**Kick-off: 7-inch FPV quadcopter, bare aircraft**

Our customer is a distributor who equips survey and rescue teams. The teams fly by live video to look into places they can't reach, and to carry small supplies. They buy the aircraft without a battery and strap on their own pack and load. We expect 2,000 a year.

What it has to do:
- Carry a 1.6 kg load as well as a six-cell, 22.2 V pack of about 0.9 kg. Full thrust must be at least twice the laden weight.
- Weigh 480 g without battery. Every gram costs the teams flying time.
- Leave room for a pack or load up to 50 mm wide, clear of the blades.
- Fit a transport case of 500 x 500 x 150 mm inside, with propellers and antennas on.
- Let the pilot set the camera anywhere from level to 35 degrees up.
- Fly in dry weather up to 40 °C, from dusty ground.

The teams repair their own aircraft. They must be able to change a damaged arm in the field within ten minutes, with hand tools. They also swap cameras and receivers, so a camera or receiver lead offered to the wrong socket must not destroy the unit.

It must take the parts they already stock: boards on the 30.5 mm square M3 pattern, 19 mm cameras with one M2 screw a side, an SMA video antenna, and XT60 battery plugs.

The works cost should stay under 260 euros, electronics included. Where a dearer material buys only a few grams, I want to see the case for it.

We have milling, turning, sheet metal, moulding and board assembly in house. Outside suppliers cover castings, extrusions, composites, printing, heat treatment, coatings, windings and catalogue parts.

# The design

**What the rotors must lift**

I start from the laden weight. With about 0.55 kg of aircraft, 0.9 kg of pack and 1.6 kg of load I have 3.05 kg, or 30 N. Twice that is 60 N, so each of four rotors must reach 15 N. I design for 18 N, which gives 72 N in all. That is also the arm's load case. Laden hover takes 7.5 N a rotor.

**Room for the pack between the discs**

A 7-inch propeller sweeps 178 mm. The pack sits on top, close to the height of the blades, so the discs must stay clear of its 25 mm half width. With a 300 mm diagonal between motors, the discs come within 300/2/√2 − 89 = 17 mm of the centreline, and the blades reach under the pack. At 340 mm they stay 31 mm away. The case would allow a wider spread, but longer arms are heavier and bend more, so I stop at 340.

The 150 mm height rules out an upright video antenna: the socket is already 38 mm up and the antenna is about 150 mm long. It therefore leaves the tail leaning back and its stem bends upward.

The body is a sandwich. A nose plate lies below the arms and a deck above them; the boards stand on the deck, and a top plate on pillars carries the pack. A single frame plate with the arms cut in one piece would save screws, but one bent arm would scrap the whole frame. I choose four separate, identical arms.

**Arms that carry the thrust and come off**

Each arm is clamped out to 35.4 mm from the centre, so 18 N acts on a lever of 134.6 mm and gives 2,420 N mm. An arm 15 mm wide and 5 mm thick has a second moment of about 156 mm⁴. In phenolic laminate (8 GPa) the motor would rise about 12 mm, which is useless for steady flight.

Carbon-epoxy and 7075-T6 both work. A solid carbon arm weighs 2,820 mm² × 5 mm × 1.55 g/cm³ = 22 g. A 7075 arm, milled hollow from below, weighs about 25 g and is about as stiff. Carbon sheet costs several times as much for 3 g an arm, so the cost target decides for aluminium. The price is paid in a crash, where aluminium takes a set and carbon may spring back.

The arm stays solid through the clamp. From 40 mm outward a groove leaves a 0.8 mm skin on top. Where it starts, the stress is 18 × 130 × 2.7 / 112 = 56 MPa, against a yield of about 500. The rise is about 1.9 mm on a rigid root.

Two M3 screws hold each arm. The inner one also carries the board stack and stands in an open fork. To change an arm you pull its motor plug, remove the outer screw, slacken the inner one and slide the arm out. At 1 N m each screw pulls about 1,670 N. Flanged heads spread this over 29 mm² of the nose plate.

The nose plate is 3 mm 7075, because it carries the arms' bending across the middle; two pockets ahead of the stack lighten it. The deck, top plate and side plates are phenolic laminate: cheap, insulating and half the weight of aluminium. With pack and load on the longest bay at full thrust, the 2 mm top plate sees 59 N over 76 mm. Taken as simply supported, that is 59 × 76 / 8 / 16.7 = 34 MPa, about a third of its strength. All flat pieces are milled from sheet, which needs no tooling at this volume.

**Motors and propellers**

The drive is direct: an outrunner with a 28 × 7 mm stator wound for 1,300 rpm per volt, which gives 7.3 mN m per ampere. I expect 18 N at about 21,000 rpm and 36 A, so the propeller needs 0.26 N m against a 0.29 peak. Laden hover needs 0.11 against 0.15 rated.

I buy wound stators, magnets and bearings, and turn the base, shaft, cap and ring. Two shielded 5 × 11 × 5 mm bearings suit the dust. Lift passes from the shaft through a screw and washer to the lower inner ring, and so into the motor base. The mild steel flux ring is 1.2 mm thick. With about 1.2 T from the magnets it carries at least 4.7 × 7 × 1.2 / 2 / (1.2 × 9) = 1.8 T, and mild steel begins to saturate at about 1.6. That costs torque, so the ring must be thicker, by a field calculation. An open cap with seven spokes lets air over the windings.

The propellers are moulded polycarbonate with three blades and a solid hub. A blade of about 2.2 g centred 40 mm out pulls 0.0022 × 0.04 × 2,200² = 425 N. I estimate 32 MPa at its root, still to be tested. A serrated seat and an M5 lock nut drive the hub.

**Camera, boards and leads**

The camera hangs between two side plates 19 mm apart, which its M2 screws squeeze. It weighs about 10 g, so even in a hard manoeuvre it needs only a few N mm to hold its angle. A screw pulling 100 N gives 100 × 0.2 × 1.5 = 30 N mm a side.

The speed controller and flight controller float on silicone grommets on the 30.5 mm pattern. The controller's 40 V switches suit a charged pack at 25.2 V, and a 1,000 µF capacitor steadies the rail. Holes in the deck let air to the boards.

The transmitter runs on 9 V through a four-way plug. The 5 V camera and receiver share a six-way pattern, whose 7 mm plug can't enter the 5 mm mouth of the 9 V socket. A five-way receiver plug would stay out of that too, but could enter the camera's socket one way off. Both plugs carry 5 V and ground on ways one and two, the camera's signals on three and four, and the receiver's on five and six. In the other's socket a unit gets its 5 V, and its signals meet open ways. Resistors of 1 kΩ guard the board's receiver lines, in case the loose end of the camera lead is put there.

The board harness carries battery voltage, and its eight-way socket would take either plug; the narrow 9 V plug would enter the camera. I therefore glue the harness into the speed controller's socket and the 9 V lead into the transmitter's, with epoxy. Both then part only at the flight controller. The harness socket there is dead once it's empty, and so is the loose 9 V plug. The loose harness plug is live, but at 9 mm it's too wide for the 7 mm sockets.

Three 18 AWG leads run along each arm, under a guard, to an MR30 plug. The two 12 AWG battery leads are sleeved and tied to a soft polyurethane tail mount, so a pull on the plug ends in the rear pillars and not in solder joints. The same moulding carries both antennas.

**Putting it together**

Motors are built and screwed to their arms first, from inside a recess under the pad, so no head stands proud. The deck gets its nuts, pillars and transmitter. The nose plate hangs under it on the four stack screws, and the arms slide in. Boards, receiver and tail follow, then the camera, the top plate and the video antenna. Propellers come last. For service, the top plate lifts off after its eight screws and the upper camera post.

**What holds and what doesn't**

- Payload and thrust: 72 N against 30 N is 2.4 times. The thrust is an estimate, to be tested.
- Mass of 480 g: missed. Rotors 132 g, camera 10 g and airframe about 406 g make 548 g before leads. Carbon arms and a carbon nose plate would save about 20 g and still miss. No cheap change finds the rest, so I ask the buyer whether about 550 g, plus leads, thicker flux rings and the arm stiffening below, will do.
- Pack 50 mm wide: met, with more than 5 mm to the blades at full thrust.
- Case: met, at about 440 × 418 × 125 mm over propellers and antennas.
- Camera from level to 35 degrees: met; it swings from 47 degrees below level to 82 above.
- Boards, camera, SMA and XT60: met, with M3 screws on a 30.5 mm square, a 19 mm bay with an M2 hole a side, and both connectors fitted. The XT60 is rated for 60 A. Laden hover draws about 30 A, but full thrust draws up to 4 × 36 = 144 A, so it's for short bursts only. The same goes for the MR30 plugs, which are rated for 30 A and then carry 36. The flight controller, which reads the current and steers, times each burst and then eases all four rotors back together to 60 A; heating tests of both plugs have still to set the burst and the pause after it.
- Arm change in ten minutes: to be tested.
- Wrong sockets: met. A camera or receiver plug, 7 mm wide, can't enter the 5 mm 9 V socket. It finds 5 V on the same ways in either six-way socket, and the empty harness socket is dead.
- Dry, dusty, 40 °C: to be tested. The speed controller relies on the propellers' air, and its temperature at high load is the open question.
- Cost: not costed, so parts and assembly must be priced against the 260 euros before release. Aluminium and phenolic sheet, one arm pattern and bought windings serve it.

Besides the thin flux rings, three weak spots remain. The deck's nuts press on the laminate with 1,670 N / 10.4 mm² = 160 MPa, so it may creep and the clamps may need retightening. A loose arm can bring the aircraft down, so the nuts need wider heads, sized by a creep test at the heat the deck reaches under the speed controller on a 40 °C day. I estimate a rotor resonance near 13,400 rpm, and laden hover is at about 13,500, so the first full-load flight must log vibration. Before that, arm and motor pad must be stiffened, by my estimate at least (16,200 / 13,400)² = 1.46 times, until a tied-down run-up finds the resonance a fifth above hover; that adds grams. Crash strength is not worked out.

I haven't drawn the wider nuts, the stiffer arms and the thicker flux rings into the model that follows. I won't release it until all three are in and the burst limit works.

design.py (build123d, millimetres) builds the pieces and their assembly, and ends with product, the parts list, where each made piece names the folder of its shop programs. Its other words: bodies: what moves as one, the first standing still; joins: how the copies of a body hold; joints: a tree, each at 0 in the pose drawn; holds_by: the pair that keeps a setting, or hand, or load; loose: taken away before the rest moves; flexible: thin and springy; cables: drawn only; order: each copy with the way it comes from, and how far; show: about six seconds of the product at work; in_place: wound, tied or threaded where it sits; carries: the load of its use; yearly: how many are made in a year; spec: the ratings, loads, sizes and flows of such a product; drives: what moves each axis; tools: tool points with their payload; balances: it walks, flies, swims or balances. Part 1 of 2:

FILE: design.py
"""7-inch FPV quadcopter. The nose points to -y; the motors' middle is the z axis."""
import math

from build123d import *


STAND = (Align.CENTER, Align.CENTER, Align.MIN)
HANG = (Align.CENTER, Align.CENTER, Align.MAX)
SIDES = (1, -1)

# ---------------------------------------------------------------- frame
WHEELBASE = 340
MOTOR_R = WHEELBASE / 2
ARM_ANGLES = (135, -135, 45, -45)  # rear right, front right, rear left, front left
ARM_T, NOSE_T, DECK_T, SIDE_T, TOP_T = 5, 3, 3, 2.5, 2  # stock thicknesses of sheet
STANDOFF_D, STANDOFF_L = 5, 25
ARM_Z = 10
NOSE_Z = ARM_Z - NOSE_T
DECK_Z = ARM_Z + ARM_T
FLOOR_Z = DECK_Z + DECK_T
TOP_Z = FLOOR_Z + STANDOFF_L
NOSE_STANDOFF_L = TOP_Z - ARM_Z
M3_HOLE, M2_HOLE = 3.2, 2.2
M3_CORE, TAP_DEPTH, TAP_DRILL_DEPTH = 2.5, 7, 9
CORNER_R = 1.5
RELIEF_R, RELIEF_IN = 0.9, 0.55  # corner reliefs that let a square tab seat
TAB_PLAY = 0.1

STANDOFF_X, TAIL_X, TAIL_Y = 10.2, 11.2, 102
NOSE_STANDOFFS = [(s * STANDOFF_X, -48) for s in SIDES]
DECK_STANDOFFS = [(s * x, y) for x, y in ((STANDOFF_X, -28), (STANDOFF_X, 48), (TAIL_X, TAIL_Y)) for s in SIDES]
STACK_PITCH = 30.5  # the standard 30.5 x 30.5 flight stack
STACK_R = STACK_PITCH / math.sqrt(2)
ARM_SCREW_R, ARM_SCREW_L, STACK_SCREW_L = 30, 14, 32
FLANGE_D, FLANGE_T = 6.9, 0.6  # ISO 7380-2 heads spread the arm clamps' load
PRESS_NUT_HOLE, PRESS_NUT_D, PRESS_NUT_H, PRESS_NUT_SHANK = 4.2, 5.56, 1.5, 1.5  # broaching nut KFS2-M3
PRESS_NUT_GRIP = 0.08  # its knurl is 4.68 across and cuts its own splines in the laminate; drawn as a plain tight shank

# Each outline is the left half, from nose to tail.
NOSE_OUTLINE = [(16, -94), (19, -87), (19, -69), (15.5, -64), (15.5, -31), (23.5, -29.5), (30.5, -19), (18, -7),
                (18, 7), (30.5, 19), (23.5, 29.5), (19, 30.5), (8, 22)]
DECK_OUTLINE = [(17, -36), (20, -33), (20, -28), (26.5, -24), (26.5, -18.5), (19, -10), (19, 10), (26.5, 18.5), (26.5, 24),
                (19, 29), (19, 61), (13.5, 66), (13.5, 78), (19, 82), (19, 90), (15.5, 95), (15.5, 107)]
TOP_OUTLINE = [(14.5, -76), (18, -72), (18, -60), (15, -54), (15, -23), (12.5, -19), (12.5, 21), (15, 25), (15, 104), (12.5, 107)]
LEAD_NOTCH_W, LEAD_NOTCH_Y = 11, 91
VENT_D, VENT_L, VENT_Y = 10, 28, 27  # cooling holes under the stack and its battery lands, and slot under the transmitter
POCKET_SKIN, POCKET_R = 0.8, 2.8  # the alloy pieces are lightened from below
NOSE_POCKET_W, NOSE_POCKET_L, NOSE_RIB = 26, 24, 8  # a pocket ahead of and behind the rib that carries the nose standoffs

ARM_W, PAD_W, ARM_TIP_W = 15, 24, 7
PAD_FLARE, PAD_FROM, PAD_TO, ARM_L = 143, 160, 177, 187
ARM_ROOT_GAP, ARM_CHAMFER = 0.1, 0.5  # the roots butt within this gap
MOTOR_PCD, SHAFT_CLEAR_D = 19, 8  # motor foot: four M3 on a 19 circle
GROOVE_FROM, GROOVE_TO, GROOVE_ROOT_W, GROOVE_TIP_W = 40, 158, 6, 8.5  # starts clear of the clamp and widens toward the motor
RECESS_FROM, PAD_RIM, PAD_T, MOTOR_SCREW_L = 154, 1, 2, 5  # the motor's screws bear on the floor of a recess under the pad

CAGE_W = 19  # the 19 mm "micro" camera bay
LOW_TAB, HIGH_TAB = (-90, -81), (-72.5, -58.5)  # where the side plates pass the nose plate and the top plate
EAR_TOP, SHOULDER = 52.5, 2.5
SIDE_BACK = [(-61, 37), (-63.5, 31), (-68, 23), (-76, 17)]  # rear edge of a side plate, downward
POSTS = [(-85.5, 3.6), (-65, 48.5)]
CAMERA_Y, CAMERA_Z, CAMERA_TILT = -71.5, 31.5, 22
TILT_ENDS = (-47, 82)
TILT_RANGE, TILT_SLOT_R = 35, 4.2  # the arc slots serve cameras with a second screw, and stay empty with this one

GUARD_FROM, GUARD_L, GUARD_W, GUARD_H, GUARD_WALL, GUARD_CHAMFER = 77, 66, 10, 3.8, 1.2, 1
SLEEVE_L, SLEEVE_W, SLEEVE_H = 10, 8.6, 3.4

# ---------------------------------------------------------------- motor 2807; heights count from the top of the arm
BELL_D, RING_Z, RING_H = 33.6, 5.5, 9
RING_WALL = 1.2  # carries the magnets' flux from pole to pole
RING_BORE = BELL_D - 2 * RING_WALL
GLUE_GAP, RING_GRIP = 0.04, 0.04  # on the diameter: play of a bonded seat, and the flux ring's press on the cap
STATOR_D, STATOR_H, STATOR_Z, STATOR_BORE = 28, 7, 6, 13
SLOTS, YOKE_D, TOOTH_W, SHOE_T, SLOT_MOUTH = 12, 16, 2.2, 0.8, 1.4
POLES, AIR_GAP, MAGNET_ARC = 14, 0.2, 18
COMB_H, COMB_PLAY = 1.5, 0.2  # teeth of the cap between the magnets, and degrees of play at each flank
COMB_Z, NOTCH_ARC = STATOR_Z + STATOR_H - COMB_H, MAGNET_ARC + 2 * COMB_PLAY
BEARING_BORE, BEARING_D, BEARING_W = 5, 11, 5  # ball bearing 685
BEARING_ZS, BEARING_SEAT_D, BASE_BORE = (1, 9), 10.985, 9.8  # seats N6; retaining compound holds the rings in a warm motor
FOOT_D, FOOT_H, FOOT_W, FOOT_FILLET, STATOR_SEAT_D = 24.5, 3.5, 8.6, 3.7, 15
TUBE_TOP = BEARING_ZS[1] + BEARING_W
SHIM_T, COLLAR_D, COLLAR_T = 0.3, 6.8, 1  # the shim is picked, in steps of 0.05, to take up the end play
CAP_UNDER = TUBE_TOP + SHIM_T + COLLAR_T
RIM_TOP, RIM_W, RIM_EDGE, SPIGOT_WALL = 17.5, 0.9, 0.2, 0.8  # a thin rim that stands free round the spokes
RIM_R = BELL_D / 2 - RIM_W
SPOKE_FROM, KNEE_R, KNEE_Z, SPOKE_FALL, COVE_D = 8.4, 12.4, 16.7, 30, 1.5  # the spokes sink to a knee, then fall at this angle to the rim's foot
KNEE_UNDER_R = 13
BOSS_D, BOSS_FOOT_D, BOSS_FOOT_Z, PROP_Z = 12.5, 14, 20, 23.5
SERRATIONS, SERRATION_DEPTH = 20, 0.3  # 90 degree grooves in the propeller's seat
SPOKES, SPOKE_W, WINDOW_R0, WINDOW_R1, WINDOW_CORNER = 7, 1.6, 7.2, RING_BORE / 2 - SPIGOT_WALL, 1.3
CAP_BORE, SHAFT_SEAT_D = 5.5, 5.53
JOURNAL_D = 4.99  # g6: the shaft slides through its bearings, and the propeller onto the shaft
SHAFT_D, SHAFT_SEAT_TOP, THREAD_Z, SHAFT_TOP, SHAFT_HOLLOW = 5, 23, 29, 38, 10  # 5 mm propeller shaft, M5
NUT_H = 5.7  # low M5 lock nut; the shaft stands a pitch past its nylon ring
EDGE = 0.3

# ---------------------------------------------------------------- propeller 7 x 4, three blades
BLADES, HUB_D, HUB_H, HUB_BORE, DRAFT, ROOT_FILLET, CAMBER = 3, 13.6, 8, 5, 0.6, 1.2, 0.035
# radius, leading edge (ahead, high), trailing edge (ahead, high), greatest thickness, least wall between nose and tail
BLADE_ROWS = [(3.5, 4.3, 4.8, -4.2, 2.6, 4.2, 2.6), (10, 5.4, 5.5, -5.4, 1.3, 3.8, 2.4), (20, 7.1, 6.7, -7.2, -0.6, 2.6, 1.2),
              (30, 8.5, 7.1, -8.2, -0.9, 2, 1.2), (40, 9.7, 6.5, -8.6, -0.7, 1.7, 1.2), (50, 10.3, 5.8, -8, 0, 1.5, 1.1),
              (60, 10.4, 5.1, -6.2, 0.7, 1.4, 1.1), (70, 10, 4.3, -3.9, 1.2, 1.3, 1), (78, 9.2, 3.7, -1.9, 1.5, 1.2, 1),
              (83, 8.1, 3.3, -0.9, 1.7, 1.2, 1), (86.5, 5.8, 2.8, -0.4, 1.8, 1.1, 1), (89, 1.8, 2.2, -0.2, 1.9, 1.1, 1)]
EDGE_FULLNESS = 3.2  # the shop moulds no wide strip of polycarbonate under 1, so nose and tail taper over a short way
RIB_R, RIB_D, RIB_SPAN = 17, 1.2, (0.1, 0.8)  # a low rib across the back of each blade, between these shares of the chord
BLADE_ANGLES = (35, 92, 37, 87)
SPINS = (-1, 1, 1, -1)  # 1 is anticlockwise from above

# ---------------------------------------------------------------- boards
BOARD_T, BOARD_HOLE, BOARD_CORNER = 1.6, 4, 3
GROMMET_D, GROMMET_THIN, GROMMET_THICK = 6, 2, 3.4
GROMMET_H = GROMMET_THIN + BOARD_T + GROMMET_THICK
STACK_Z = FLOOR_Z + PRESS_NUT_H
ESC_Z = STACK_Z + GROMMET_THIN
FC_Z = STACK_Z + GROMMET_H + GROMMET_THICK
ESC_W, ESC_L, ESC_TAB_W, ESC_TAB_END, FC_W = 44, 41, 22, 25, 37
PHASE_X, PHASE_YS, PHASE_HOLE = ESC_W / 2 - 2.3, (2, 6, 10), 1.3
BATTERY_X, BATTERY_Y, BATTERY_HOLE = 6.3, 21.5, 2.6
BULK_X, BULK_Y = 1.6, 23  # holes for the capacitor's leads
SOCKET_DEPTH, SOCKET_H, SOCKET_MOUTH, SOCKET_INSET, PLUG_IN, PLUG_OUT = 4.25, 2.9, 2.6, 3.3, 3, 2  # JST SH, 1 mm pitch
HARNESS_X, CAMERA_SOCKET_X, REAR_SOCKET_X = -4.5, 6.5, 5
CAMERA_WAYS = 6  # for camera and receiver alike; each wires four
CAPACITOR_D, CAPACITOR_L, CAPACITOR_Y, CAPACITOR_PITCH, CAPACITOR_LEG, LEG_D = 10, 20, 33, 5, 2, 0.6
PAD_SIZE, PAD_SQUEEZED = (6, 16, 1), 0.7  # the can lies on foam tape, and two soft leads let the board float
CAPACITOR_Z = FLOOR_Z + PAD_SQUEEZED + CAPACITOR_D / 2
VTX_W, VTX_H, VTX_FOOT, VTX_Y, VTX_PITCH = 29, 9, 1.5, 69, 20  # transmitter on the standard 20 x 20 M2 pattern
VTX_SOCKET_Y, VTX_SOCKET_Z = 3, 2.5
RX_W, RX_L, RX_H, RX_Y, TAPE_T = 18, 11, 3.5, 91.5, 1
CAMERA_FRONT, CAMERA_BACK, LENS_D, LENS_END, LENS_CAP_D, LENS_CAP_L, LENS_CAP_T = 5, 11, 13, 14.6, 15, 5, 1
CAMERA_SOCKET, CAMERA_THREAD_L, LENS_CAP_GRIP = (5, 1.5), 4.5, 0.1

# ---------------------------------------------------------------- plugs and antennas
PLUG_GRIP = 0.02  # a side, on every plug
MR30_W, MR30_H, MR30_PITCH = 11.8, 5.2, 3.5  # MR30 three-pole plug
MR30_FROM, MR30_SHEATH, MR30_SOCKET_L, MR30_PLUG_L, MR30_TAIL, MR30_NOSE = 44, 6.5, 3.5, 12, 2.5, 5
MR30_FACE = MR30_FROM + MR30_SHEATH + MR30_SOCKET_L
MR30_END = MR30_FACE + MR30_PLUG_L + MR30_SHEATH
XT60_W, XT60_T, XT60_PITCH, XT60_L, XT60_SHEATH = 15.6, 8.1, 7.2, 13, 9.5  # XT60 battery plug
XT60_AT, XT60_HEADING, XT60_LEAN, XT60_TWIST = (-3.5, 101.5, 65), 35, 42, 20
WRAP_W, WRAP_T, WRAP_WALL, WRAP_RISE, WRAP_L = 9.6, 5.2, 0.3, 74, 12  # clear sleeve round the battery leads, as it rises through the notch
WRAP_Y, WRAP_Z, WRAP_R, WRAP_FLAT = 83, 34, 13, 7  # where its bend begins under the top plate, and its level end
TIE_W, TIE_T, TIE_HEAD, TIE_PLAY, TIE_GRIP = 2.5, 1, (3.6, 4.6, 4.4), 0.2, 0.04  # cable tie 2.5 x 100
TIE_Y, TIE_TOP = WRAP_Y - WRAP_FLAT / 2, TOP_Z - TIE_T - TIE_PLAY
MOUNT_H, MOUNT_WALL, MOUNT_ROUND, MOUNT_DRAFT = STANDOFF_L, 1.8, 1, 1.5
# Half width at the belly and reach behind the standoffs, at even steps from the deck to the top plate: the cheeks lean in, the back has a waist and a collar.
MOUNT_ROWS = [(16.6, 5.1), (16.8, 5.5), (16.7, 5.3), (16.5, 4.3), (16.3, 4), (16.1, 4.7), (15.9, 5.2), (15.6, 5)]
CHEEK_R, BELLY_Y, BELLY_Z, HAUNCH_R = 34, -7, 3, 4  # each cheek is an arc in plan
CHEEK_SWEEP, CHEEK_CHIN, CHEEK_FOOT = 30, -15, -11.5  # in side view its front edge sweeps back to the chin, and rounds into the foot
MOUNT_SLEEVE_D, MOUNT_BORE, MOUNT_LEAD_IN, ROOM_REACH = 7.8, 4.8, 0.4, 2.2  # the soft sleeves stretch onto the standoffs
SADDLE_Y, SADDLE_Z, SADDLE_R = WRAP_Y - TAIL_Y, WRAP_Z + WRAP_T / 2 - FLOOR_Z, WRAP_R - WRAP_T / 2
SADDLE_POCKET, SADDLE_POCKET_X = (7.8, 6), 8.6
SMA_Y, SMA_Z, SMA_LEAN, SMA_D, SMA_AF = 6.5, 20.5, 22, 6.35, 8  # SMA bulkhead socket, 1/4-36
SMA_PANEL, SMA_HOLE, SMA_L, SMA_NUT_T, SMA_TAIL, SMA_GAP = 2.5, 6.5, 8.5, 2, 8, 3.5
SPINE_W, SPINE_ROOT_W, SPINE_Y, SPINE_R, CHANNEL_Y = 12, 14.5, 9, 3, 6.6  # a hollow spine up the back, whose slanted head carries the socket
TONGUE_W, PRONG_W, PRONG_T, PRONG_ROUND, PRONG_BLEND, PRONG_REST = 28, 6, 5, 1.8, 10, 5.5  # two prongs rest on the deck's end, then deepen
PRONG_CORE, PRONG_CORE_W = (6.5, 18.5), 2  # each is cored from below, between these centres
CLIP_Y, CLIP_Z, CLIP_D, DIPOLE_Z = 24, 2, 10.5, 1.3  # the dipole lies low in the two round clips
CLIP_BORE, CLIP_MOUTH, CLIP_THROAT, CLIP_LEAD_IN = 4.4, 3.8, 1.6, 20  # they open downward, with a lead-in of this angle
WEB_Z, WEB_T, WEB_END, COAX_HOLE = 2.6, 1.8, 21, 2.8  # a web between the prongs covers the dipole's lead
DIPOLE_L, DIPOLE_HUB_D, DIPOLE_HUB_L, DIPOLE_D, DIPOLE_TIP_D, DIPOLE_TIP_L = 137, 4.5, 28, 1.8, 3.4, 16
STEM_D, STEM_BOOT_D, STEM_BOOT_L, COUPLING_L, RADOME_D, RADOME_L = 4.2, 6, 12, 9, 12.5, 15
STEM_BEND, STEM_BEND_R, STEM_STRAIGHT = 32, 120, 43  # the stem is bent up by hand


def polar(r, degrees):
    return r * math.cos(math.radians(degrees)), r * math.sin(math.radians(degrees))


def mirrored(half):
    return half + [(-x, y) for x, y in reversed(half)]


def on_arms(r):
    return [polar(r, a) for a in ARM_ANGLES]


def rounded_outline(half):
    with BuildSketch() as outline:
        Polygon(*mirrored(half), align=None)
        fillet(outline.vertices(), CORNER_R)
    return outline.sketch


def cage_window(tab):
    """The opening between the prongs of a plate, with a notch for each side plate."""
    front, back = tab[0] - TAB_PLAY, tab[1] + TAB_PLAY
    out = CAGE_W / 2 + SIDE_T + TAB_PLAY
    with BuildSketch() as window:
        with Locations((0, back)):
            Rectangle(2 * out, back - front, align=(Align.CENTER, Align.MAX))
            Rectangle(CAGE_W, 30, align=(Align.CENTER, Align.MAX))
        with Locations([(s * (out - RELIEF_IN), y) for s in SIDES for y in (front + RELIEF_IN, back - RELIEF_IN)]):
            Circle(RELIEF_R)
    return window.sketch


def turned(points):
    """The half section (radius, height) of a round piece."""
    with BuildSketch(Plane.XZ) as section:
        Polygon(*points, align=None)
    return section.sketch


def tapped_hole(face, way):
    """The section of a blind M3 hole that starts at height face and runs up (1) or down (-1)."""
    point = M3_CORE / 2 / math.tan(math.radians(59))
    steps = [(0, 0), (1.5, 0), (1.5, TAP_DEPTH), (M3_CORE / 2, TAP_DEPTH), (M3_CORE / 2, TAP_DRILL_DEPTH), (0, TAP_DRILL_DEPTH + point)]
    return turned([(r, face + way * z) for r, z in steps][::way])


# ================================================================ frame: flat plates, each drilled and routed from sheet
def nose_pockets():
    with BuildSketch() as pockets:
        with Locations((0, NOSE_STANDOFFS[0][1])):
            with GridLocations(0, NOSE_POCKET_L + NOSE_RIB, 1, 2):
                RectangleRounded(NOSE_POCKET_W, NOSE_POCKET_L, POCKET_R)
    return pockets.sketch


def make_nose_plate():
    """Solid under the arms' roots, where it carries their bending across the middle."""
    with BuildPart() as plate:
        extrude(rounded_outline(NOSE_OUTLINE), NOSE_T)
        extrude(cage_window(LOW_TAB), NOSE_T, mode=Mode.SUBTRACT)
        extrude(nose_pockets(), NOSE_T - POCKET_SKIN, mode=Mode.SUBTRACT)
        with Locations(NOSE_STANDOFFS + on_arms(STACK_R) + on_arms(ARM_SCREW_R)):
            Hole(M3_HOLE / 2)
        Hole(VENT_D / 2)
    return plate.part


VTX_HOLES = [(a * VTX_PITCH / 2, b * VTX_PITCH / 2) for a in SIDES for b in SIDES]


def make_deck():
    with BuildPart() as deck:
        extrude(rounded_outline(DECK_OUTLINE), DECK_T)
        with Locations(DECK_STANDOFFS):
            Hole(M3_HOLE / 2)
        with Locations(on_arms(STACK_R) + on_arms(ARM_SCREW_R)):
            Hole(PRESS_NUT_HOLE / 2)
        with Locations([(x, VTX_Y + y) for x, y in VTX_HOLES]):
            Hole(M2_HOLE / 2)
        with Locations((0, 0), (0, VENT_Y)):
            Hole(VENT_D / 2)
        with BuildSketch():
            with Locations((0, VTX_Y)):
                SlotOverall(VENT_L, VENT_D, rotation=90)
        extrude(amount=DECK_T, mode=Mode.SUBTRACT)
    return deck.part


def make_top_plate():
    with BuildPart() as plate:
        extrude(rounded_outline(TOP_OUTLINE), TOP_T)
        extrude(cage_window(HIGH_TAB), TOP_T, mode=Mode.SUBTRACT)
        with BuildSketch():
            with Locations((0, LEAD_NOTCH_Y)):
                RectangleRounded(LEAD_NOTCH_W, 30, 4, align=(Align.CENTER, Align.MIN))
        extrude(amount=TOP_T, mode=Mode.SUBTRACT)
        with Locations(NOSE_STANDOFFS + DECK_STANDOFFS):
            Hole(M3_HOLE / 2)
    return plate.part


MOTOR_HOLES = [polar(MOTOR_PCD / 2, 45 + 90 * k) for k in range(4)]
ARM_HOLES = [(ARM_SCREW_R, 0)] + [(MOTOR_R + x, y) for x, y in MOTOR_HOLES]
PAD_OUTLINE = [(PAD_FLARE, ARM_W / 2), (PAD_FROM, PAD_W / 2), (PAD_TO, PAD_W / 2), (ARM_L, ARM_TIP_W / 2)]


def about_arm(half):
    return [(x, -y) for x, y in half] + half[::-1]


def arm_outline():
    """Lies along x from the aircraft's middle. The fork slides over the stack screw and stops on it, so one screw frees the arm."""
    with BuildSketch() as outline:
        Polygon((ARM_ROOT_GAP, 0), *about_arm([(ARM_ROOT_GAP + ARM_W / 2, ARM_W / 2), *PAD_OUTLINE]), align=None)
        SlotCenterPoint((0, 0), (STACK_R, 0), M3_HOLE, mode=Mode.SUBTRACT)
        fillet(outline.vertices().filter_by_position(Axis.X, PAD_FLARE, ARM_L), 2 * CORNER_R)
        fillet(outline.vertices().filter_by_position(Axis.X, 0, ARM_W), 2 * ARM_CHAMFER)
    return outline.sketch


def arm_groove():
    with BuildSketch() as groove:
        Polygon(*about_arm([(GROOVE_FROM, GROOVE_ROOT_W / 2), (GROOVE_TO, GROOVE_TIP_W / 2)]), align=None)
        fillet(groove.vertices(), POCKET_R)
    return groove.sketch


def pad_recess():
    with BuildSketch() as recess:
        Polygon(*about_arm(PAD_OUTLINE), align=None)
        offset(amount=-PAD_RIM, kind=Kind.INTERSECTION)
        split(bisect_by=Plane.YZ.offset(RECESS_FROM))
        fillet(recess.vertices(), POCKET_R)
    return recess.sketch


def make_arm():
    """Solid in the clamp, then a channel that opens downward; the chamfer keeps its edge off the leads."""
    with BuildPart() as arm:
        extrude(arm_outline(), ARM_T)
        chamfer(arm.edges().group_by(Axis.Z)[-1], ARM_CHAMFER)
        extrude(arm_groove(), ARM_T - POCKET_SKIN, mode=Mode.SUBTRACT)
        extrude(pad_recess(), ARM_T - PAD_T, mode=Mode.SUBTRACT)
        with Locations(ARM_HOLES):
            Hole(M3_HOLE / 2)
        with Locations((MOTOR_R, 0)):
            Hole(SHAFT_CLEAR_D / 2)
    return arm.part


def make_side_plate():
    """Drawn flat: x is the aircraft's y, and y its z. A shoulder rests on the nose plate, two carry the top plate."""
    (low_front, low_back), (high_front, high_back) = LOW_TAB, HIGH_TAB
    ear = [(low_front, 0), (low_back, 0)]
    crown = [(high_back, EAR_TOP - 3), (high_back - 2, EAR_TOP), (high_front + 3, EAR_TOP), (high_front, TOP_Z + TOP_T + 1.5)]
    with BuildPart() as plate:
        with BuildSketch() as outline:
            Polygon(*ear, (low_back, ARM_Z), (low_back + SHOULDER, ARM_Z), *reversed(SIDE_BACK), (high_back + SHOULDER, TOP_Z - 2),
                    (high_back + SHOULDER, TOP_Z), (high_back, TOP_Z), *crown, (high_front, TOP_Z), (high_front - SHOULDER, TOP_Z), (low_front, ARM_Z), align=None)
            fillet(outline.vertices().group_by(Axis.Y)[0], 2 * CORNER_R)
            fillet([v for v in outline.vertices() if ARM_Z + 1 < v.Y < TOP_Z - 3 or v.Y > TOP_Z + 1], 2 * CORNER_R)
            with Locations((low_back + RELIEF_IN, ARM_Z - RELIEF_IN), (high_back + RELIEF_IN, TOP_Z + RELIEF_IN), (high_front - RELIEF_IN, TOP_Z + RELIEF_IN)):
                Circle(RELIEF_R, mode=Mode.SUBTRACT)
            with Locations((CAMERA_Y, CAMERA_Z)):
                with PolarLocations(0, 2):
                    SlotArc(Edge.make_circle(TILT_SLOT_R, start_angle=90 - TILT_RANGE, end_angle=90), M2_HOLE - 0.1, mode=Mode.SUBTRACT)
        extrude(amount=SIDE_T)
        with Locations(POSTS):
            Hole(M3_HOLE / 2)
        with Locations((CAMERA_Y, CAMERA_Z)):
            Hole(M2_HOLE / 2)
    return plate.part


def pillar(length):
    with BuildPart() as bar:
        Cylinder(STANDOFF_D / 2, length, align=STAND)
        chamfer(bar.edges().filter_by(GeomType.CIRCLE), EDGE)
        revolve(tapped_hole(0, 1), Axis.Z, mode=Mode.SUBTRACT)
        revolve(tapped_hole(length, -1), Axis.Z, mode=Mode.SUBTRACT)
    return bar.part


def make_standoff():
    return pillar(STANDOFF_L)


def make_nose_standoff():
    return pillar(NOSE_STANDOFF_L)


def make_cross_post():
    """Knurled; its two tapped holes meet."""
    return pillar(CAGE_W)


def guard_section():
    outer = [(GUARD_W / 2, 0), (GUARD_W / 2, GUARD_H - GUARD_CHAMFER), (GUARD_W / 2 - GUARD_CHAMFER, GUARD_H)]
    inner = [(GUARD_W / 2 - GUARD_WALL, 0), (GUARD_W / 2 - GUARD_WALL, GUARD_H - GUARD_WALL)]
    return mirrored(outer) + mirrored(inner)[::-1]


def make_wire_guard():
    """A channel that keeps a bent blade off the motor leads."""
    with BuildPart() as guard:
        with BuildSketch(Plane.YZ):
            Polygon(*guard_section(), align=None)
        extrude(amount=GUARD_L)
    return guard.part


SMA_SEAT = Plane((0, SMA_Y, SMA_Z), x_dir=(1, 0, 0), z_dir=(0, *polar(1, SMA_LEAN)))


def mount_section(z, belly, reach, haunch=HAUNCH_R, sleeve=0):
    """The tail mount's plan at height z: two convex cheeks, rounded into the back. With sleeve: the room that the sleeves leave in it."""
    front, back = ((belly - CHEEK_R + math.sqrt(CHEEK_R ** 2 - (y - BELLY_Y) ** 2), y) for y in (SADDLE_Y - MOUNT_WALL, reach))
    with BuildSketch(Plane.XY.offset(z)) as section:
        with BuildLine():
            for s in SIDES:
                ThreePointArc(*[(s * x, y) for x, y in (front, (belly, BELLY_Y), back)])
            for end in (front, back):
                Line(*mirrored([end]))
        make_face()
        if sleeve:
            with GridLocations(2 * TAIL_X, 0, 2, 1):
                Circle(sleeve / 2, mode=Mode.SUBTRACT)
        fillet([v for v in section.vertices() if v.Y > BELLY_Y], haunch)
    return section.sketch


def mount_room():
    """The inside, which narrows upward with the cheeks."""
    (foot, _), (top, _), lean = MOUNT_ROWS[1], MOUNT_ROWS[-1], MOUNT_H * math.tan(math.radians(MOUNT_DRAFT / 2))
    with BuildPart() as room:
        loft([mount_section(0, foot - MOUNT_WALL, ROOM_REACH, MOUNT_ROUND, MOUNT_SLEEVE_D),
              mount_section(MOUNT_H, top - MOUNT_WALL + EDGE, ROOM_REACH - lean, MOUNT_ROUND, MOUNT_SLEEVE_D + 2 * lean)], ruled=True)
    return room.part


def cheek_edge():
    """The front edge of the cheeks in side view, from the saddle down to the chin."""
    with BuildLine() as edge:
        RadiusArc((SADDLE_Y - EDGE, SADDLE_Z), (CHEEK_CHIN, BELLY_Z), -CHEEK_SWEEP)
    return edge.edge()


def saddle_section(inset=0):
    """In side view: level under the horn, then the curve round which the battery leads rise."""
    with BuildSketch(Plane.YZ) as section:
        with Locations((SADDLE_Y, SADDLE_Z + SADDLE_R)):
            Circle(SADDLE_R - inset)
            Rectangle(2 * SADDLE_R, 2 * (SADDLE_R - inset), align=(Align.MAX, Align.CENTER))
    return section.sketch


def mount_saddle():
    """Spans the cheeks and keeps the battery leads off the plate's edge; they are tied to its horn"""
    height, front = MOUNT_H - SADDLE_Z, SADDLE_Y - WRAP_FLAT
    with BuildPart() as horn:
        with BuildSketch(Plane.XY.offset(SADDLE_Z)):
            with Locations((0, front)):
                RectangleRounded(WRAP_W, WRAP_FLAT + MOUNT_WALL, MOUNT_ROUND, align=(Align.CENTER, Align.MIN))
        extrude(amount=height, taper=MOUNT_DRAFT)
        extrude(saddle_section(), WRAP_W, both=True, mode=Mode.INTERSECT)
    with BuildPart() as pockets:
        with BuildSketch(Plane.XY.offset(MOUNT_H)):
            with Locations([(s * SADDLE_POCKET_X, SADDLE_Y + MOUNT_WALL) for s in SIDES]):
                RectangleRounded(*SADDLE_POCKET, MOUNT_ROUND, align=(Align.CENTER, Align.MIN))
            with Locations((0, front + MOUNT_WALL)):
                RectangleRounded(WRAP_W - 2 * MOUNT_WALL, WRAP_FLAT + SADDLE_POCKET[1], MOUNT_ROUND, align=(Align.CENTER, Align.MIN))
        extrude(amount=-height, taper=MOUNT_DRAFT)
        extrude(saddle_section(MOUNT_WALL), CHEEK_R, both=True, mode=Mode.INTERSECT)
    return horn.part, pockets.part


def mount_prong():
    """Runs back from the foot and swells into a round clip."""
    with BuildPart() as prong:
        with BuildSketch(Plane.YZ) as side:
            with BuildLine():
                Polyline((0, 0), (PRONG_REST, 0), (CLIP_Y, CLIP_Z - CLIP_D / 2 + EDGE), (CLIP_Y, PRONG_T), (0, PRONG_T), close=True)
            make_face()
            with Locations((CLIP_Y, CLIP_Z)):
                Circle(CLIP_D / 2)
            fillet([v for v in side.vertices() if 0 < v.X < CLIP_Y], PRONG_BLEND)
        extrude(amount=PRONG_W / 2, both=True)
        fillet([e for e in prong.edges() if abs(e.center().X) > PRONG_W / 4 and e.center().Y > 1], PRONG_ROUND)
        with BuildSketch(Plane.XY.offset(WEB_Z)):
            SlotCenterPoint((0, sum(PRONG_CORE) / 2), (0, PRONG_CORE[1]), PRONG_CORE_W)
        extrude(amount=-CLIP_D / 2, taper=-MOUNT_DRAFT, mode=Mode.SUBTRACT)
    return prong.part


def mount_spine():
    """The spine and the channel in it, whose walls keep the socket's hexagon from turning"""
    with BuildPart() as spine:
        with BuildSketch(Plane.XY.offset(WEB_Z)) as plan:
            Polygon(*mirrored([(SPINE_ROOT_W / 2, 0), (SPINE_W / 2, SPINE_Y)]), align=None)
            fillet(plan.vertices().group_by(Axis.Y)[-1], SPINE_R)
        extrude(amount=MOUNT_H - WEB_Z, taper=MOUNT_DRAFT / 2)
        split(bisect_by=SMA_SEAT, keep=Keep.BOTTOM)
    with BuildPart() as channel:
        with BuildSketch():
            RectangleRounded(SMA_AF + 2 * (TAB_PLAY + EDGE), 2 * CHANNEL_Y, MOUNT_ROUND)
        extrude(amount=MOUNT_H, taper=MOUNT_DRAFT / 2)
        split(bisect_by=SMA_SEAT.offset(-SMA_PANEL), keep=Keep.BOTTOM)
    return spine.part, channel.part


def make_tail_mount():
    """A soft polyurethane moulding that grips the rear standoffs, carries both antennas and anchors the battery leads."""
    edge, prong, (horn, pockets), (spine, channel) = cheek_edge(), mount_prong(), mount_saddle(), mount_spine()
    drop = SMA_PANEL * math.tan(math.radians(SMA_LEAN))
    with BuildPart() as room:
        add(mount_room())
        extrude(saddle_section(), CHEEK_R, both=True, mode=Mode.SUBTRACT)
    with BuildPart() as mount:
        loft([mount_section(MOUNT_H * k / (len(MOUNT_ROWS) - 1), *row) for k, row in enumerate(MOUNT_ROWS)])
        fillet([e for e in mount.edges().group_by(Axis.Z)[-1] if e.center().Y > SADDLE_Y], MOUNT_ROUND)
        with BuildSketch(Plane.YZ):
            with BuildLine():
                add(edge)
                Polyline(edge @ 0, (SADDLE_Y, MOUNT_H), (-CHEEK_R, MOUNT_H), (-CHEEK_R, 0), (CHEEK_FOOT, 0))
                TangentArc(edge @ 1, (CHEEK_FOOT, 0), tangent=edge % 1)
            make_face()
        extrude(amount=CHEEK_R, both=True, mode=Mode.SUBTRACT)
        add([horn, spine])
        with GridLocations(TONGUE_W - PRONG_W, 0, 2, 1):
            add(prong)
        with Locations((0, 0, WEB_Z)):
            Box(TONGUE_W - PRONG_W, WEB_END, WEB_T, align=(Align.CENTER, Align.MIN, Align.MIN))
        add([room.part, pockets, channel], mode=Mode.SUBTRACT)
        with Locations((0, TIE_Y - TAIL_Y, TIE_TOP - FLOOR_Z)):
            Box(WRAP_W, TIE_W + 2 * TIE_PLAY, 2 * TIE_T, align=STAND, mode=Mode.SUBTRACT)  # groove for the cable tie
        with BuildSketch(SMA_SEAT.offset(-SMA_PANEL)):
            Circle(SMA_HOLE / 2)
        with BuildSketch(SMA_SEAT):  # the hole's floor is level, so that its pin draws straight back
            with Locations((0, drop / 2)):
                Ellipse(SMA_HOLE / 2 + TAB_PLAY, (SMA_HOLE + drop) / 2 + TAB_PLAY)
        loft(ruled=True, mode=Mode.SUBTRACT)
        with BuildSketch(Plane.YZ.shift_origin((0, CLIP_Y, DIPOLE_Z))):
            Circle(CLIP_BORE / 2)
            flare = CLIP_MOUTH / 2 + CLIP_D / 2 * math.tan(math.radians(CLIP_LEAD_IN))
            Polygon(*mirrored([(flare, -CLIP_THROAT - CLIP_D / 2), (CLIP_MOUTH / 2, -CLIP_THROAT), (CLIP_MOUTH / 2, 0)]), align=None)
        extrude(amount=TONGUE_W / 2, both=True, mode=Mode.SUBTRACT)
        with Locations([Location((s * TAIL_X, 0, 0), (180, 0, 0)) for s in SIDES]):
            CounterSinkHole(MOUNT_BORE / 2, MOUNT_BORE / 2 + MOUNT_LEAD_IN, counter_sink_angle=90)
    return mount.part


# ================================================================ motor
def base_outside():
    tube = (STATOR_BORE - GLUE_GAP) / 2
    return [(FOOT_D / 2, 0), (FOOT_D / 2, FOOT_H - EDGE), (FOOT_D / 2 - EDGE, FOOT_H), (STATOR_SEAT_D / 2, FOOT_H), (STATOR_SEAT_D / 2, STATOR_Z),
            (tube, STATOR_Z), (tube, TUBE_TOP - EDGE), (tube - EDGE, TUBE_TOP)]


def make_motor_base():
    """Four feet, between which the leads and the cooling air pass, and the tube for stator and bearings."""
    seat, (low, high) = BEARING_SEAT_D / 2, BEARING_ZS
    bore = [(seat + EDGE, TUBE_TOP), (seat, TUBE_TOP - EDGE), (seat, high), (BASE_BORE / 2, high),
            (BASE_BORE / 2, low + BEARING_W), (seat, low + BEARING_W), (seat, EDGE), (seat + EDGE, 0)]
    with BuildPart() as base:
        revolve(turned(base_outside() + bore), Axis.Z)
        with BuildSketch():
            with PolarLocations(0, len(MOTOR_HOLES), 45):
                with Locations((FOOT_W / 2, FOOT_W / 2)):
                    RectangleRounded(FOOT_D, FOOT_D, FOOT_FILLET, align=Align.MIN)
        extrude(amount=FOOT_H, mode=Mode.SUBTRACT)
        with Locations(MOTOR_HOLES):
            Cylinder(1.5, FOOT_H, align=STAND, mode=Mode.SUBTRACT)
    return base.part


def fallen(run):
    return run * math.tan(math.radians(SPOKE_FALL))


def cap_top():
    """The cap's upper face as turned, from the rim to the propeller seat."""
    return [(BELL_D / 2, RIM_TOP - RIM_EDGE), (BELL_D / 2 - RIM_EDGE, RIM_TOP), (BOSS_FOOT_D / 2, RIM_TOP), (BOSS_D / 2, BOSS_FOOT_Z),
            (BOSS_D / 2, PROP_Z - EDGE), (BOSS_D / 2 - EDGE, PROP_Z)]


def spoke_back():
    """The back of a spoke, from the boss over its knee to the rim's foot."""
    return [(SPOKE_FROM, RIM_TOP), (KNEE_R, KNEE_Z), (RIM_R, KNEE_Z - fallen(RIM_R - KNEE_R))]


def cap_dish():
    """The half section of the hollow inside the rim."""
    with BuildSketch(Plane.XZ) as dish:
        Polygon(*spoke_back(), (RIM_R, RIM_TOP), align=None)
        fillet(dish.vertices().sort_by(Axis.Y)[0], COVE_D / 2)
    return dish.sketch


def cap_recess():
    """The cap's lower face, from the shaft to the spigot's end; it falls with the spokes, clear of the winding"""
    return [(CAP_BORE / 2 + EDGE, CAP_UNDER), (KNEE_UNDER_R, CAP_UNDER), (WINDOW_R1, CAP_UNDER - fallen(WINDOW_R1 - KNEE_UNDER_R)), (WINDOW_R1, COMB_Z)]


def cap_windows():
    with BuildSketch() as windows:
        Circle(WINDOW_R1)
        Circle(WINDOW_R0, mode=Mode.SUBTRACT)
        with PolarLocations(BELL_D / 4, SPOKES):
            Rectangle(BELL_D / 2, SPOKE_W, mode=Mode.SUBTRACT)
        fillet(windows.vertices(), WINDOW_CORNER)
    return windows.sketch


def make_bell_cap():
    """The flux ring is pressed on its spigot, whose end is a comb that spaces the magnets."""
    spigot, joint = (RING_BORE + RING_GRIP) / 2, RING_Z + RING_H
    under = [(CAP_BORE / 2, PROP_Z), (CAP_BORE / 2, CAP_UNDER + EDGE), *cap_recess(),
             (spigot - EDGE, COMB_Z), (spigot, COMB_Z + EDGE), (spigot, joint), (BELL_D / 2, joint)]
    with BuildPart() as cap:
        revolve(turned(cap_top() + under), Axis.Z)
        revolve(cap_dish(), Axis.Z, mode=Mode.SUBTRACT)
        extrude(cap_windows(), PROP_Z, mode=Mode.SUBTRACT)
        with BuildSketch(Plane.XY.offset(COMB_Z)):
            with PolarLocations(0, POLES):
                Polygon(polar(STATOR_D / 2, -NOTCH_ARC / 2), polar(BELL_D / 2, -NOTCH_ARC / 2),
                        polar(BELL_D / 2, NOTCH_ARC / 2), polar(STATOR_D / 2, NOTCH_ARC / 2), align=None)
        extrude(amount=COMB_H, mode=Mode.SUBTRACT)
        with Locations((0, 0, PROP_Z)):
            with PolarLocations(BOSS_D / 3, SERRATIONS):
                Box(BOSS_D / 2, SERRATION_DEPTH * math.sqrt(2), SERRATION_DEPTH * math.sqrt(2), rotation=(45, 0, 0), mode=Mode.SUBTRACT)
    return cap.part


def make_flux_ring():
    """The gaps between the magnets' lower ends take the balancing putty."""
    with BuildPart() as ring:
        Cylinder(BELL_D / 2, RING_H, align=STAND)
        Hole(RING_BORE / 2)
        chamfer(ring.edges().filter_by(GeomType.CIRCLE).group_by(Axis.Z)[-1].sort_by(SortBy.RADIUS)[0], EDGE)
    return ring.part


def shaft_outside():
    """Journal, collar, seat of the cap, seat of the propeller and M5 thread."""
    foot, collar = BEARING_ZS[0], CAP_UNDER - COLLAR_T
    return [(JOURNAL_D / 2 - EDGE, foot), (JOURNAL_D / 2, foot + EDGE), (JOURNAL_D / 2, collar), (COLLAR_D / 2, collar), (COLLAR_D / 2, CAP_UNDER),
            (SHAFT_SEAT_D / 2, CAP_UNDER), (SHAFT_SEAT_D / 2, SHAFT_SEAT_TOP - 0.5), (JOURNAL_D / 2, SHAFT_SEAT_TOP),
            (JOURNAL_D / 2, THREAD_Z - 0.5), (SHAFT_D / 2, THREAD_Z), (SHAFT_D / 2, SHAFT_TOP - 0.5), (SHAFT_D / 2 - 0.5, SHAFT_TOP)]


def make_motor_shaft():
    hollow = SHAFT_TOP - SHAFT_HOLLOW
    with BuildPart() as shaft:
        revolve(turned([(0, BEARING_ZS[0]), *shaft_outside(), (M3_CORE / 2, SHAFT_TOP), (M3_CORE / 2, hollow), (0, hollow - 0.75)]), Axis.Z)
        revolve(tapped_hole(BEARING_ZS[0], 1), Axis.Z, mode=Mode.SUBTRACT)
    return shaft.part


def make_stator_core():
    with BuildPart() as core:
        with BuildSketch():
            Circle(STATOR_D / 2)
            Circle(STATOR_D / 2 - SHOE_T, mode=Mode.SUBTRACT)
            with PolarLocations(STATOR_D / 2, SLOTS, 180 / SLOTS):
                Rectangle(3, SLOT_MOUTH, mode=Mode.SUBTRACT)
            with PolarLocations(YOKE_D / 2 - 0.5, SLOTS):
                Rectangle((STATOR_D - YOKE_D) / 2, TOOTH_W, align=(Align.MIN, Align.CENTER))
            Circle(YOKE_D / 2)
            Circle(STATOR_BORE / 2, mode=Mode.SUBTRACT)
        extrude(amount=STATOR_H)
        chamfer([e for e in core.edges().filter_by(GeomType.CIRCLE) if e.radius < STATOR_BORE / 2 + EDGE], EDGE)
    return core.part


COIL_ENDS = [(8.4, 4.1, 9.4), (12.7, 5.6, 10.4)]  # radius, width and height of a coil
STAR_R, STAR_T = 9.3, 1

def make_winding():
    """Twelve coils and the ring of wire that links them, each drawn solid"""
    with BuildPart() as coil:
        for r, wide, high in COIL_ENDS:
            with BuildSketch(Plane.YZ.offset(r)):
                RectangleRounded(wide, high, 1.4)
        loft()
        Box(STATOR_D, TOOTH_W, STATOR_H, mode=Mode.SUBTRACT)
    with BuildPart() as winding:
        with Locations((0, 0, STATOR_H / 2)):
            with PolarLocations(0, SLOTS):
                add(coil.part)
        with BuildSketch(Plane.XY.offset(-2 * STAR_T)):
            Circle(STAR_R + STAR_T / 2)
            Circle(STAR_R - STAR_T / 2, mode=Mode.SUBTRACT)
        extrude(amount=STAR_T)
    return winding.part


def make_magnet():
    inner, outer = STATOR_D / 2 + AIR_GAP, (RING_BORE - GLUE_GAP) / 2
    with BuildPart() as magnet:
        revolve(Rot(0, 0, -MAGNET_ARC / 2) * turned([(inner, 0), (outer, 0), (outer, STATOR_H), (inner, STATOR_H)]), Axis.Z, MAGNET_ARC)
    return magnet.part


def make_south_magnet():
    """The same arc, magnetised the other way."""
    return make_magnet()


def washer(bore, outside, thick):
    with BuildPart() as ring:
        Cylinder(outside / 2, thick, align=STAND)
        Hole(bore / 2)
    return ring.part


def make_bearing_outer():
    with BuildPart() as ring:
        add(washer(7.3, BEARING_D, BEARING_W))
        chamfer(ring.edges().filter_by(GeomType.CIRCLE).group_by(SortBy.RADIUS)[-1], 0.2)
    return ring.part


def make_bearing_inner():
    return washer(BEARING_BORE, 6.9, BEARING_W)


def make_shim():
    return washer(BEARING_BORE + 0.3, COLLAR_D, SHIM_T)


def make_shaft_washer():
    return washer(M3_HOLE, 7, 0.5)


# ================================================================ propeller
def camber_point(row, aft):
    """The line midway between face and back, from the nose (0) to the trailing edge (1)."""
    _, lead, lead_z, trail, trail_z, *_ = row
    chord = lead - trail
    return Vector(lead - chord * aft, lead_z + (trail_z - lead_z) * aft + 4 * CAMBER * chord * aft * (1 - aft))


def aerofoil(row):
    """A Joukowski section, thickest at a quarter of the chord, on a wall that runs out to a round nose and a fine tail."""
    *_, thick, wall = row
    points = []
    for cos, sin in (polar(1, angle) for angle in range(-80, 280, 20)):  # round the section; 0 is the nose
        high = wall * math.tanh(EDGE_FULLNESS * sin) + (thick - wall) * sin * (1 + cos) / 1.3
        points.append(camber_point(row, (1 - cos) / 2) + Vector(0, high / 2))
    return Edge.make_spline(points, periodic=True, parameters=list(range(len(points) + 1)))


def blade_rib():
    """Rises out of the blade's back behind the nose, and sinks into it again before the trailing edge."""
    inner, outer = BLADE_ROWS[1:3]
    row = [a + (b - a) * (RIB_R - inner[0]) / (outer[0] - inner[0]) for a, b in zip(inner, outer)]
    nose, tail = (camber_point(row, aft) for aft in RIB_SPAN)
    crown = camber_point(row, sum(RIB_SPAN) / 2) + Vector(0, row[5] / 2 - RIB_D / 4)
    with BuildPart() as rib:
        with BuildLine(Plane.YZ.offset(RIB_R)) as crest:
            ThreePointArc(*[(p.X, p.Y) for p in (nose, crown, tail)])
        with BuildSketch(Plane(crest.wire() @ 0, x_dir=(1, 0, 0), z_dir=crest.wire() % 0)):
            Circle(RIB_D / 2)
        sweep(path=crest.wire())
    return rib.part


def make_propeller_ccw():
    """The hub is solid: each blade pulls on it with about 425 N at full throttle, and the nut clamps all of its seat."""
    with BuildPart() as blade:
        for row in BLADE_ROWS:
            with BuildSketch(Plane.YZ.offset(row[0])):
                with BuildLine():
                    add(aerofoil(row))
                make_face()
        loft()
    rib = blade_rib()
    with BuildPart() as propeller:
        Cone(HUB_D / 2, HUB_D / 2 - HUB_H * math.tan(math.radians(DRAFT)), HUB_H, align=STAND, rotation=(0, 0, 180 / BLADES))
        with PolarLocations(0, BLADES):
            add(blade.part)
        fillet([e for e in propeller.edges().filter_by(GeomType.BSPLINE) if math.hypot((e @ 0.5).X, (e @ 0.5).Y) < HUB_D / 2], ROOT_FILLET)
        with PolarLocations(0, BLADES):
            add(rib)
        with Locations(Rot(180, 0, 0)):
            CounterSinkHole(HUB_BORE / 2, HUB_BORE / 2 + EDGE, counter_sink_angle=90)
    return propeller.part


def make_propeller_cw():
    ccw = make_propeller_ccw()
    with BuildPart() as propeller:
        add(ccw)
        mirror(about=Plane.XZ, mode=Mode.REPLACE)
    return propeller.part


# ================================================================ boards
PHASE_PADS = [[(math.copysign(PHASE_X, x), math.copysign(pad, y)) for pad in PHASE_YS] for x, y in on_arms(1)]


def make_speed_controller():
    with BuildPart() as board:
        with BuildSketch() as outline:
            RectangleRounded(ESC_W, ESC_L, BOARD_CORNER)
            Rectangle(ESC_TAB_W, ESC_TAB_END, align=(Align.CENTER, Align.MIN))
            fillet([v for v in outline.vertices() if abs(v.X) < ESC_TAB_W / 2 + 1], 1)
        extrude(amount=BOARD_T)
        with Locations(on_arms(STACK_R)):
            Hole(BOARD_HOLE / 2)
        with Locations([pad for motor in PHASE_PADS for pad in motor] + [(s * BULK_X, BULK_Y) for s in SIDES]):
            Hole(PHASE_HOLE / 2)
        with Locations([(s * BATTERY_X, BATTERY_Y) for s in SIDES]):
            Hole(BATTERY_HOLE / 2)
    return board.part


def make_flight_controller():
    with BuildPart() as board:
        with BuildSketch():
            RectangleRounded(FC_W, FC_W, BOARD_CORNER)
        extrude(amount=BOARD_T)
        with Locations(on_arms(STACK_R)):
            Hole(BOARD_HOLE / 2)
    return board.part


def make_grommet():
    bore, waist, flange = 1.55, BOARD_HOLE / 2, GROMMET_D / 2
    with BuildPart() as grommet:
        revolve(turned([(bore, 0), (flange - EDGE, 0), (flange, EDGE), (flange, GROMMET_THIN), (waist, GROMMET_THIN), (waist, GROMMET_THIN + BOARD_T),
                        (flange, GROMMET_THIN + BOARD_T), (flange, GROMMET_H - EDGE), (flange - EDGE, GROMMET_H), (bore, GROMMET_H)]), Axis.Z)
    return grommet.part


def plug_nose(ways, grip=0):
    """The keyed section of a JST SH plug, on the mouth of its socket."""
    half = ways / 2 + 0.5 + grip
    with BuildSketch(Plane.XZ) as nose:
        Polygon(*mirrored([(half, 0.5), (half, 1.4), (half - 0.5, 1.4), (half - 0.5, 2.4)]), align=None)
    return nose.sketch


def socket(ways):
    """Its mouth lies at the origin and faces -y."""
    with BuildPart() as shell:
        Box(ways + 2, SOCKET_DEPTH, SOCKET_H, align=(Align.CENTER, Align.MIN, Align.MIN))
        extrude(plug_nose(ways), PLUG_IN, dir=(0, 1, 0), mode=Mode.SUBTRACT)
    return shell.part


def plug(ways):
    with BuildPart() as shell:
        extrude(plug_nose(ways, PLUG_GRIP), PLUG_IN, dir=(0, 1, 0))
        with Locations((0, 0, 0.2)):
            Box(ways + 1, PLUG_OUT, SOCKET_H - 0.4, align=(Align.CENTER, Align.MAX, Align.MIN))
    return shell.part


def make_harness_socket():
    return socket(8)


def make_harness_plug():
    return plug(8)


def make_lead_socket():
    return socket(4)


def make_lead_plug():
    return plug(4)


def make_camera_socket():
    """Serves the camera and the receiver, whose plugs are too wide for the transmitter's 9 V socket."""
    return socket(CAMERA_WAYS)


def make_camera_plug():
    return plug(CAMERA_WAYS)


def make_capacitor():
    with BuildPart() as can:
        Cylinder(CAPACITOR_D / 2, CAPACITOR_L, align=STAND)
        fillet(can.edges().filter_by(GeomType.CIRCLE), 0.6)
        with GridLocations(CAPACITOR_PITCH, 0, 2, 1):
            Cylinder(LEG_D / 2, CAPACITOR_LEG, align=HANG)
    return can.part


def make_capacitor_tape():
    """Drawn as the can squeezes it."""
    with BuildPart() as tape:
        Box(*PAD_SIZE, align=STAND)
        with Locations(Plane.XZ.shift_origin((0, 0, CAPACITOR_Z - FLOOR_Z))):
            Cylinder(CAPACITOR_D / 2, CAPACITOR_L, mode=Mode.SUBTRACT)
    return tape.part


# ================================================================ bought units
VTX_MOUTH = Pos(VTX_W / 2, VTX_SOCKET_Y, VTX_SOCKET_Z) * Rot(0, 0, 90)
CAMERA_HOLES = [(s * CAGE_W / 2, 0, 0) for s in SIDES]  # M2 brass inserts
CAMERA_MOUTH = Pos(CAMERA_SOCKET[0], CAMERA_BACK, CAMERA_SOCKET[1]) * Rot(0, 0, 180)


def make_video_transmitter():
    with BuildPart() as unit:
        with BuildSketch(Plane.XY.offset(VTX_FOOT)):
            RectangleRounded(VTX_W, VTX_W, 2.5)
        extrude(amount=VTX_H - VTX_FOOT)
        chamfer(unit.edges().group_by(Axis.Z)[-1], 1)
        with Locations((0, 0, VTX_H)):
            with GridLocations(3, 0, 5, 1):
                Box(1.5, VTX_W, 2, align=HANG, mode=Mode.SUBTRACT)  # cooling fins
        with Locations(VTX_HOLES):
            Cylinder(2, VTX_FOOT, align=STAND)
            Cylinder(1, 4, align=STAND, mode=Mode.SUBTRACT)
        extrude(VTX_MOUTH * plug_nose(4), PLUG_IN, dir=(-1, 0, 0), mode=Mode.SUBTRACT)
    return unit.part


def make_receiver():
    with BuildPart() as unit:
        Box(RX_W, RX_L, RX_H, align=STAND)
        fillet(unit.edges().filter_by(Axis.X).group_by(Axis.Z)[-1], 1)
    return unit.part


def make_receiver_tape():
    with BuildPart() as tape:
        Box(RX_W, RX_L, TAPE_T, align=STAND)
    return tape.part


def make_camera():
    """Looks along -y; its pivot is the x axis."""
    with BuildPart() as camera:
        with BuildSketch(Plane.XZ.offset(CAMERA_FRONT)):
            RectangleRounded(CAGE_W, CAGE_W, 2)
        extrude(amount=-CAMERA_FRONT - CAMERA_BACK)
        chamfer(camera.edges().group_by(Axis.Y)[0], 1)
        with Locations(Plane.XZ.offset(CAMERA_FRONT)):
            Cylinder(6, 3, align=STAND)  # M12 lens mount
        with Locations(Plane.XZ.offset(LENS_END)):
            Cylinder(LENS_D / 2, LENS_END - CAMERA_FRONT - 3, align=HANG)
            Cone(3, 5, 1, align=HANG, mode=Mode.SUBTRACT)
        with Locations([Plane(at, z_dir=(at[0], 0, 0)) for at in CAMERA_HOLES]):
            Cylinder(1, CAMERA_THREAD_L, align=HANG, mode=Mode.SUBTRACT)
        extrude(CAMERA_MOUTH * plug_nose(CAMERA_WAYS), PLUG_IN, dir=(0, -1, 0), mode=Mode.SUBTRACT)
    return camera.part


def make_lens_cap():
    with BuildPart() as cap:
        with Locations(Plane.XZ.offset(LENS_END + LENS_CAP_T)):
            Cylinder(LENS_CAP_D / 2, LENS_CAP_L, align=HANG)
        fillet(cap.edges().group_by(Axis.Y)[0], 0.6)
        with Locations(Plane.XZ.offset(LENS_END)):
            Cylinder(LENS_D / 2 - LENS_CAP_GRIP, LENS_CAP_L, align=HANG, mode=Mode.SUBTRACT)
    return cap.part


def mr30_section(inset):
    """Rounded more on one flank, so that the halves mate one way only."""
    with BuildSketch(Plane.YZ) as section:
        Rectangle(MR30_W - 2 * inset, MR30_H - 2 * inset)
        fillet(section.vertices().group_by(Axis.X)[-1], 2 - inset)
        fillet(section.vertices().group_by(Axis.X)[0], 1.2 - inset)
    return section.sketch


def make_motor_plug():
    """Its mating face lies at x = 0 and its leads leave along +x."""
    with BuildPart() as shell:
        extrude(mr30_section(0), MR30_PLUG_L)
        extrude(mr30_section(0.7), MR30_PLUG_L + MR30_TAIL)
        extrude(mr30_section(0.7), MR30_NOSE, mode=Mode.SUBTRACT)
        with Locations([(MR30_PLUG_L / 2, 0, s * MR30_H / 2) for s in SIDES]):
            Box(MR30_PLUG_L - 2, MR30_W - 4.5, 0.4, mode=Mode.SUBTRACT)  # sunk grip panels
    return shell.part


def make_motor_socket():
    with BuildPart() as shell:
        extrude(mr30_section(0), -MR30_SOCKET_L)
        extrude(mr30_section(0.7), -MR30_SOCKET_L - MR30_TAIL)
        extrude(mr30_section(0.7 - PLUG_GRIP), MR30_NOSE)
    return shell.part


def sheath(way):
    with BuildPart() as cover:
        extrude(mr30_section(0), way * MR30_SHEATH)
        extrude(mr30_section(0.7), way * (MR30_SHEATH - 1), mode=Mode.SUBTRACT)
        with BuildSketch(Plane.YZ):
            with GridLocations(MR30_PITCH, 0, 3, 1):
                Circle(1.35)
        extrude(amount=way * MR30_SHEATH, mode=Mode.SUBTRACT)
    return cover.part


def make_plug_sheath():
    return sheath(1)


def make_socket_sheath():
    return sheath(-1)


def xt60_section(inset):
    with BuildSketch() as section:
        Rectangle(XT60_T - 2 * inset, XT60_W - 2 * inset)
        chamfer(section.vertices().group_by(Axis.Y)[-1], 2.6 - inset / 2)
        fillet(section.vertices(), 0.6)
    return section.sketch


def make_battery_plug():
    with BuildPart() as shell:
        extrude(xt60_section(0), XT60_L)
        extrude(xt60_section(-EDGE), 1)  # rim against the sheath
        extrude(xt60_section(1), -3)
        extrude(Plane.XY.offset(XT60_L) * xt60_section(0.8), -8, mode=Mode.SUBTRACT)
        with GridLocations(0, XT60_PITCH, 1, 2):
            Cylinder(1.75, XT60_L - 1, align=STAND)
    return shell.part


def make_battery_sheath():
    with BuildPart() as cover:
        loft([xt60_section(0), Plane.XY.offset(-XT60_SHEATH) * xt60_section(0.5)])
        extrude(xt60_section(1), 1.2 - XT60_SHEATH, mode=Mode.SUBTRACT)
        with GridLocations(0, XT60_PITCH, 1, 2):
            Hole(2.3)
    return cover.part


def wrap_path():
    """The middle of the battery leads, from under the horn, round the saddle and up through the notch."""
    with BuildLine(Plane.YZ) as path:
        level = Line((-WRAP_FLAT, 0), (0, 0))
        bend = JernArc(level @ 1, (1, 0), WRAP_R, WRAP_RISE)
        PolarLine(bend @ 1, WRAP_L, WRAP_RISE)
    return path.wire()


def make_battery_sleeve():
    with BuildPart() as sleeve:
        with BuildSketch(Plane.XZ.offset(WRAP_FLAT)):
            SlotOverall(WRAP_W, WRAP_T)
            SlotOverall(WRAP_W - 2 * WRAP_WALL, WRAP_T - 2 * WRAP_WALL, mode=Mode.SUBTRACT)
        sweep(path=wrap_path())
    return sleeve.part


def make_cable_tie():
    """Drawn tight round the sleeve and the tail mount's horn, and cut off at its head."""
    with BuildPart() as tie:
        with BuildSketch(Plane.XZ) as band:
            for out, mode in ((TIE_T, Mode.ADD), (0, Mode.SUBTRACT)):
                SlotOverall(WRAP_W + 2 * out, WRAP_T + 2 * (out - TIE_GRIP), mode=mode)
                Rectangle(WRAP_W + 2 * out, TIE_TOP - WRAP_Z + out, align=(Align.CENTER, Align.MIN), mode=mode)
            fillet(band.vertices().group_by(Axis.Y)[-1], TIE_T)
        extrude(amount=TIE_W / 2, both=True)
        with Locations((WRAP_W / 2, 0, 0)):
            Box(*TIE_HEAD, align=(Align.MIN, Align.CENTER, Align.MIN))
    return tie.part


def make_lead_sleeve():
    with BuildPart() as sleeve:
        with BuildSketch(Plane.YZ):
            RectangleRounded(SLEEVE_W, SLEEVE_H, 1.2)
            RectangleRounded(SLEEVE_W - 0.8, SLEEVE_H - 0.8, 0.8, mode=Mode.SUBTRACT)
        extrude(amount=SLEEVE_L)
    return sleeve.part


def hexagon(flats):
    with BuildSketch() as section:
        RegularPolygon(flats / 2, 6, major_radius=False)
    return section.sketch


def make_antenna_socket():
    """z = 0 is the outer face of the panel."""
    with BuildPart() as jack:
        extrude(Plane.XY.offset(-SMA_PANEL) * hexagon(SMA_AF), -2)
        with Locations((0, 0, -SMA_PANEL)):
            Cylinder(SMA_D / 2, SMA_PANEL + SMA_L, align=STAND)
            Cylinder(1.6, SMA_TAIL, align=HANG)
    return jack.part


def make_antenna_nut():
    with BuildPart() as nut:
        extrude(hexagon(SMA_AF), SMA_NUT_T)
        Hole(SMA_D / 2)
    return nut.part


def make_antenna_coupling():
    with BuildPart() as nut:
        extrude(hexagon(SMA_AF), COUPLING_L - 2)
        Cylinder(SMA_AF / 2 - EDGE, COUPLING_L, align=STAND)
        Cylinder(SMA_D / 2, SMA_L - SMA_GAP, align=STAND, mode=Mode.SUBTRACT)
    return nut.part
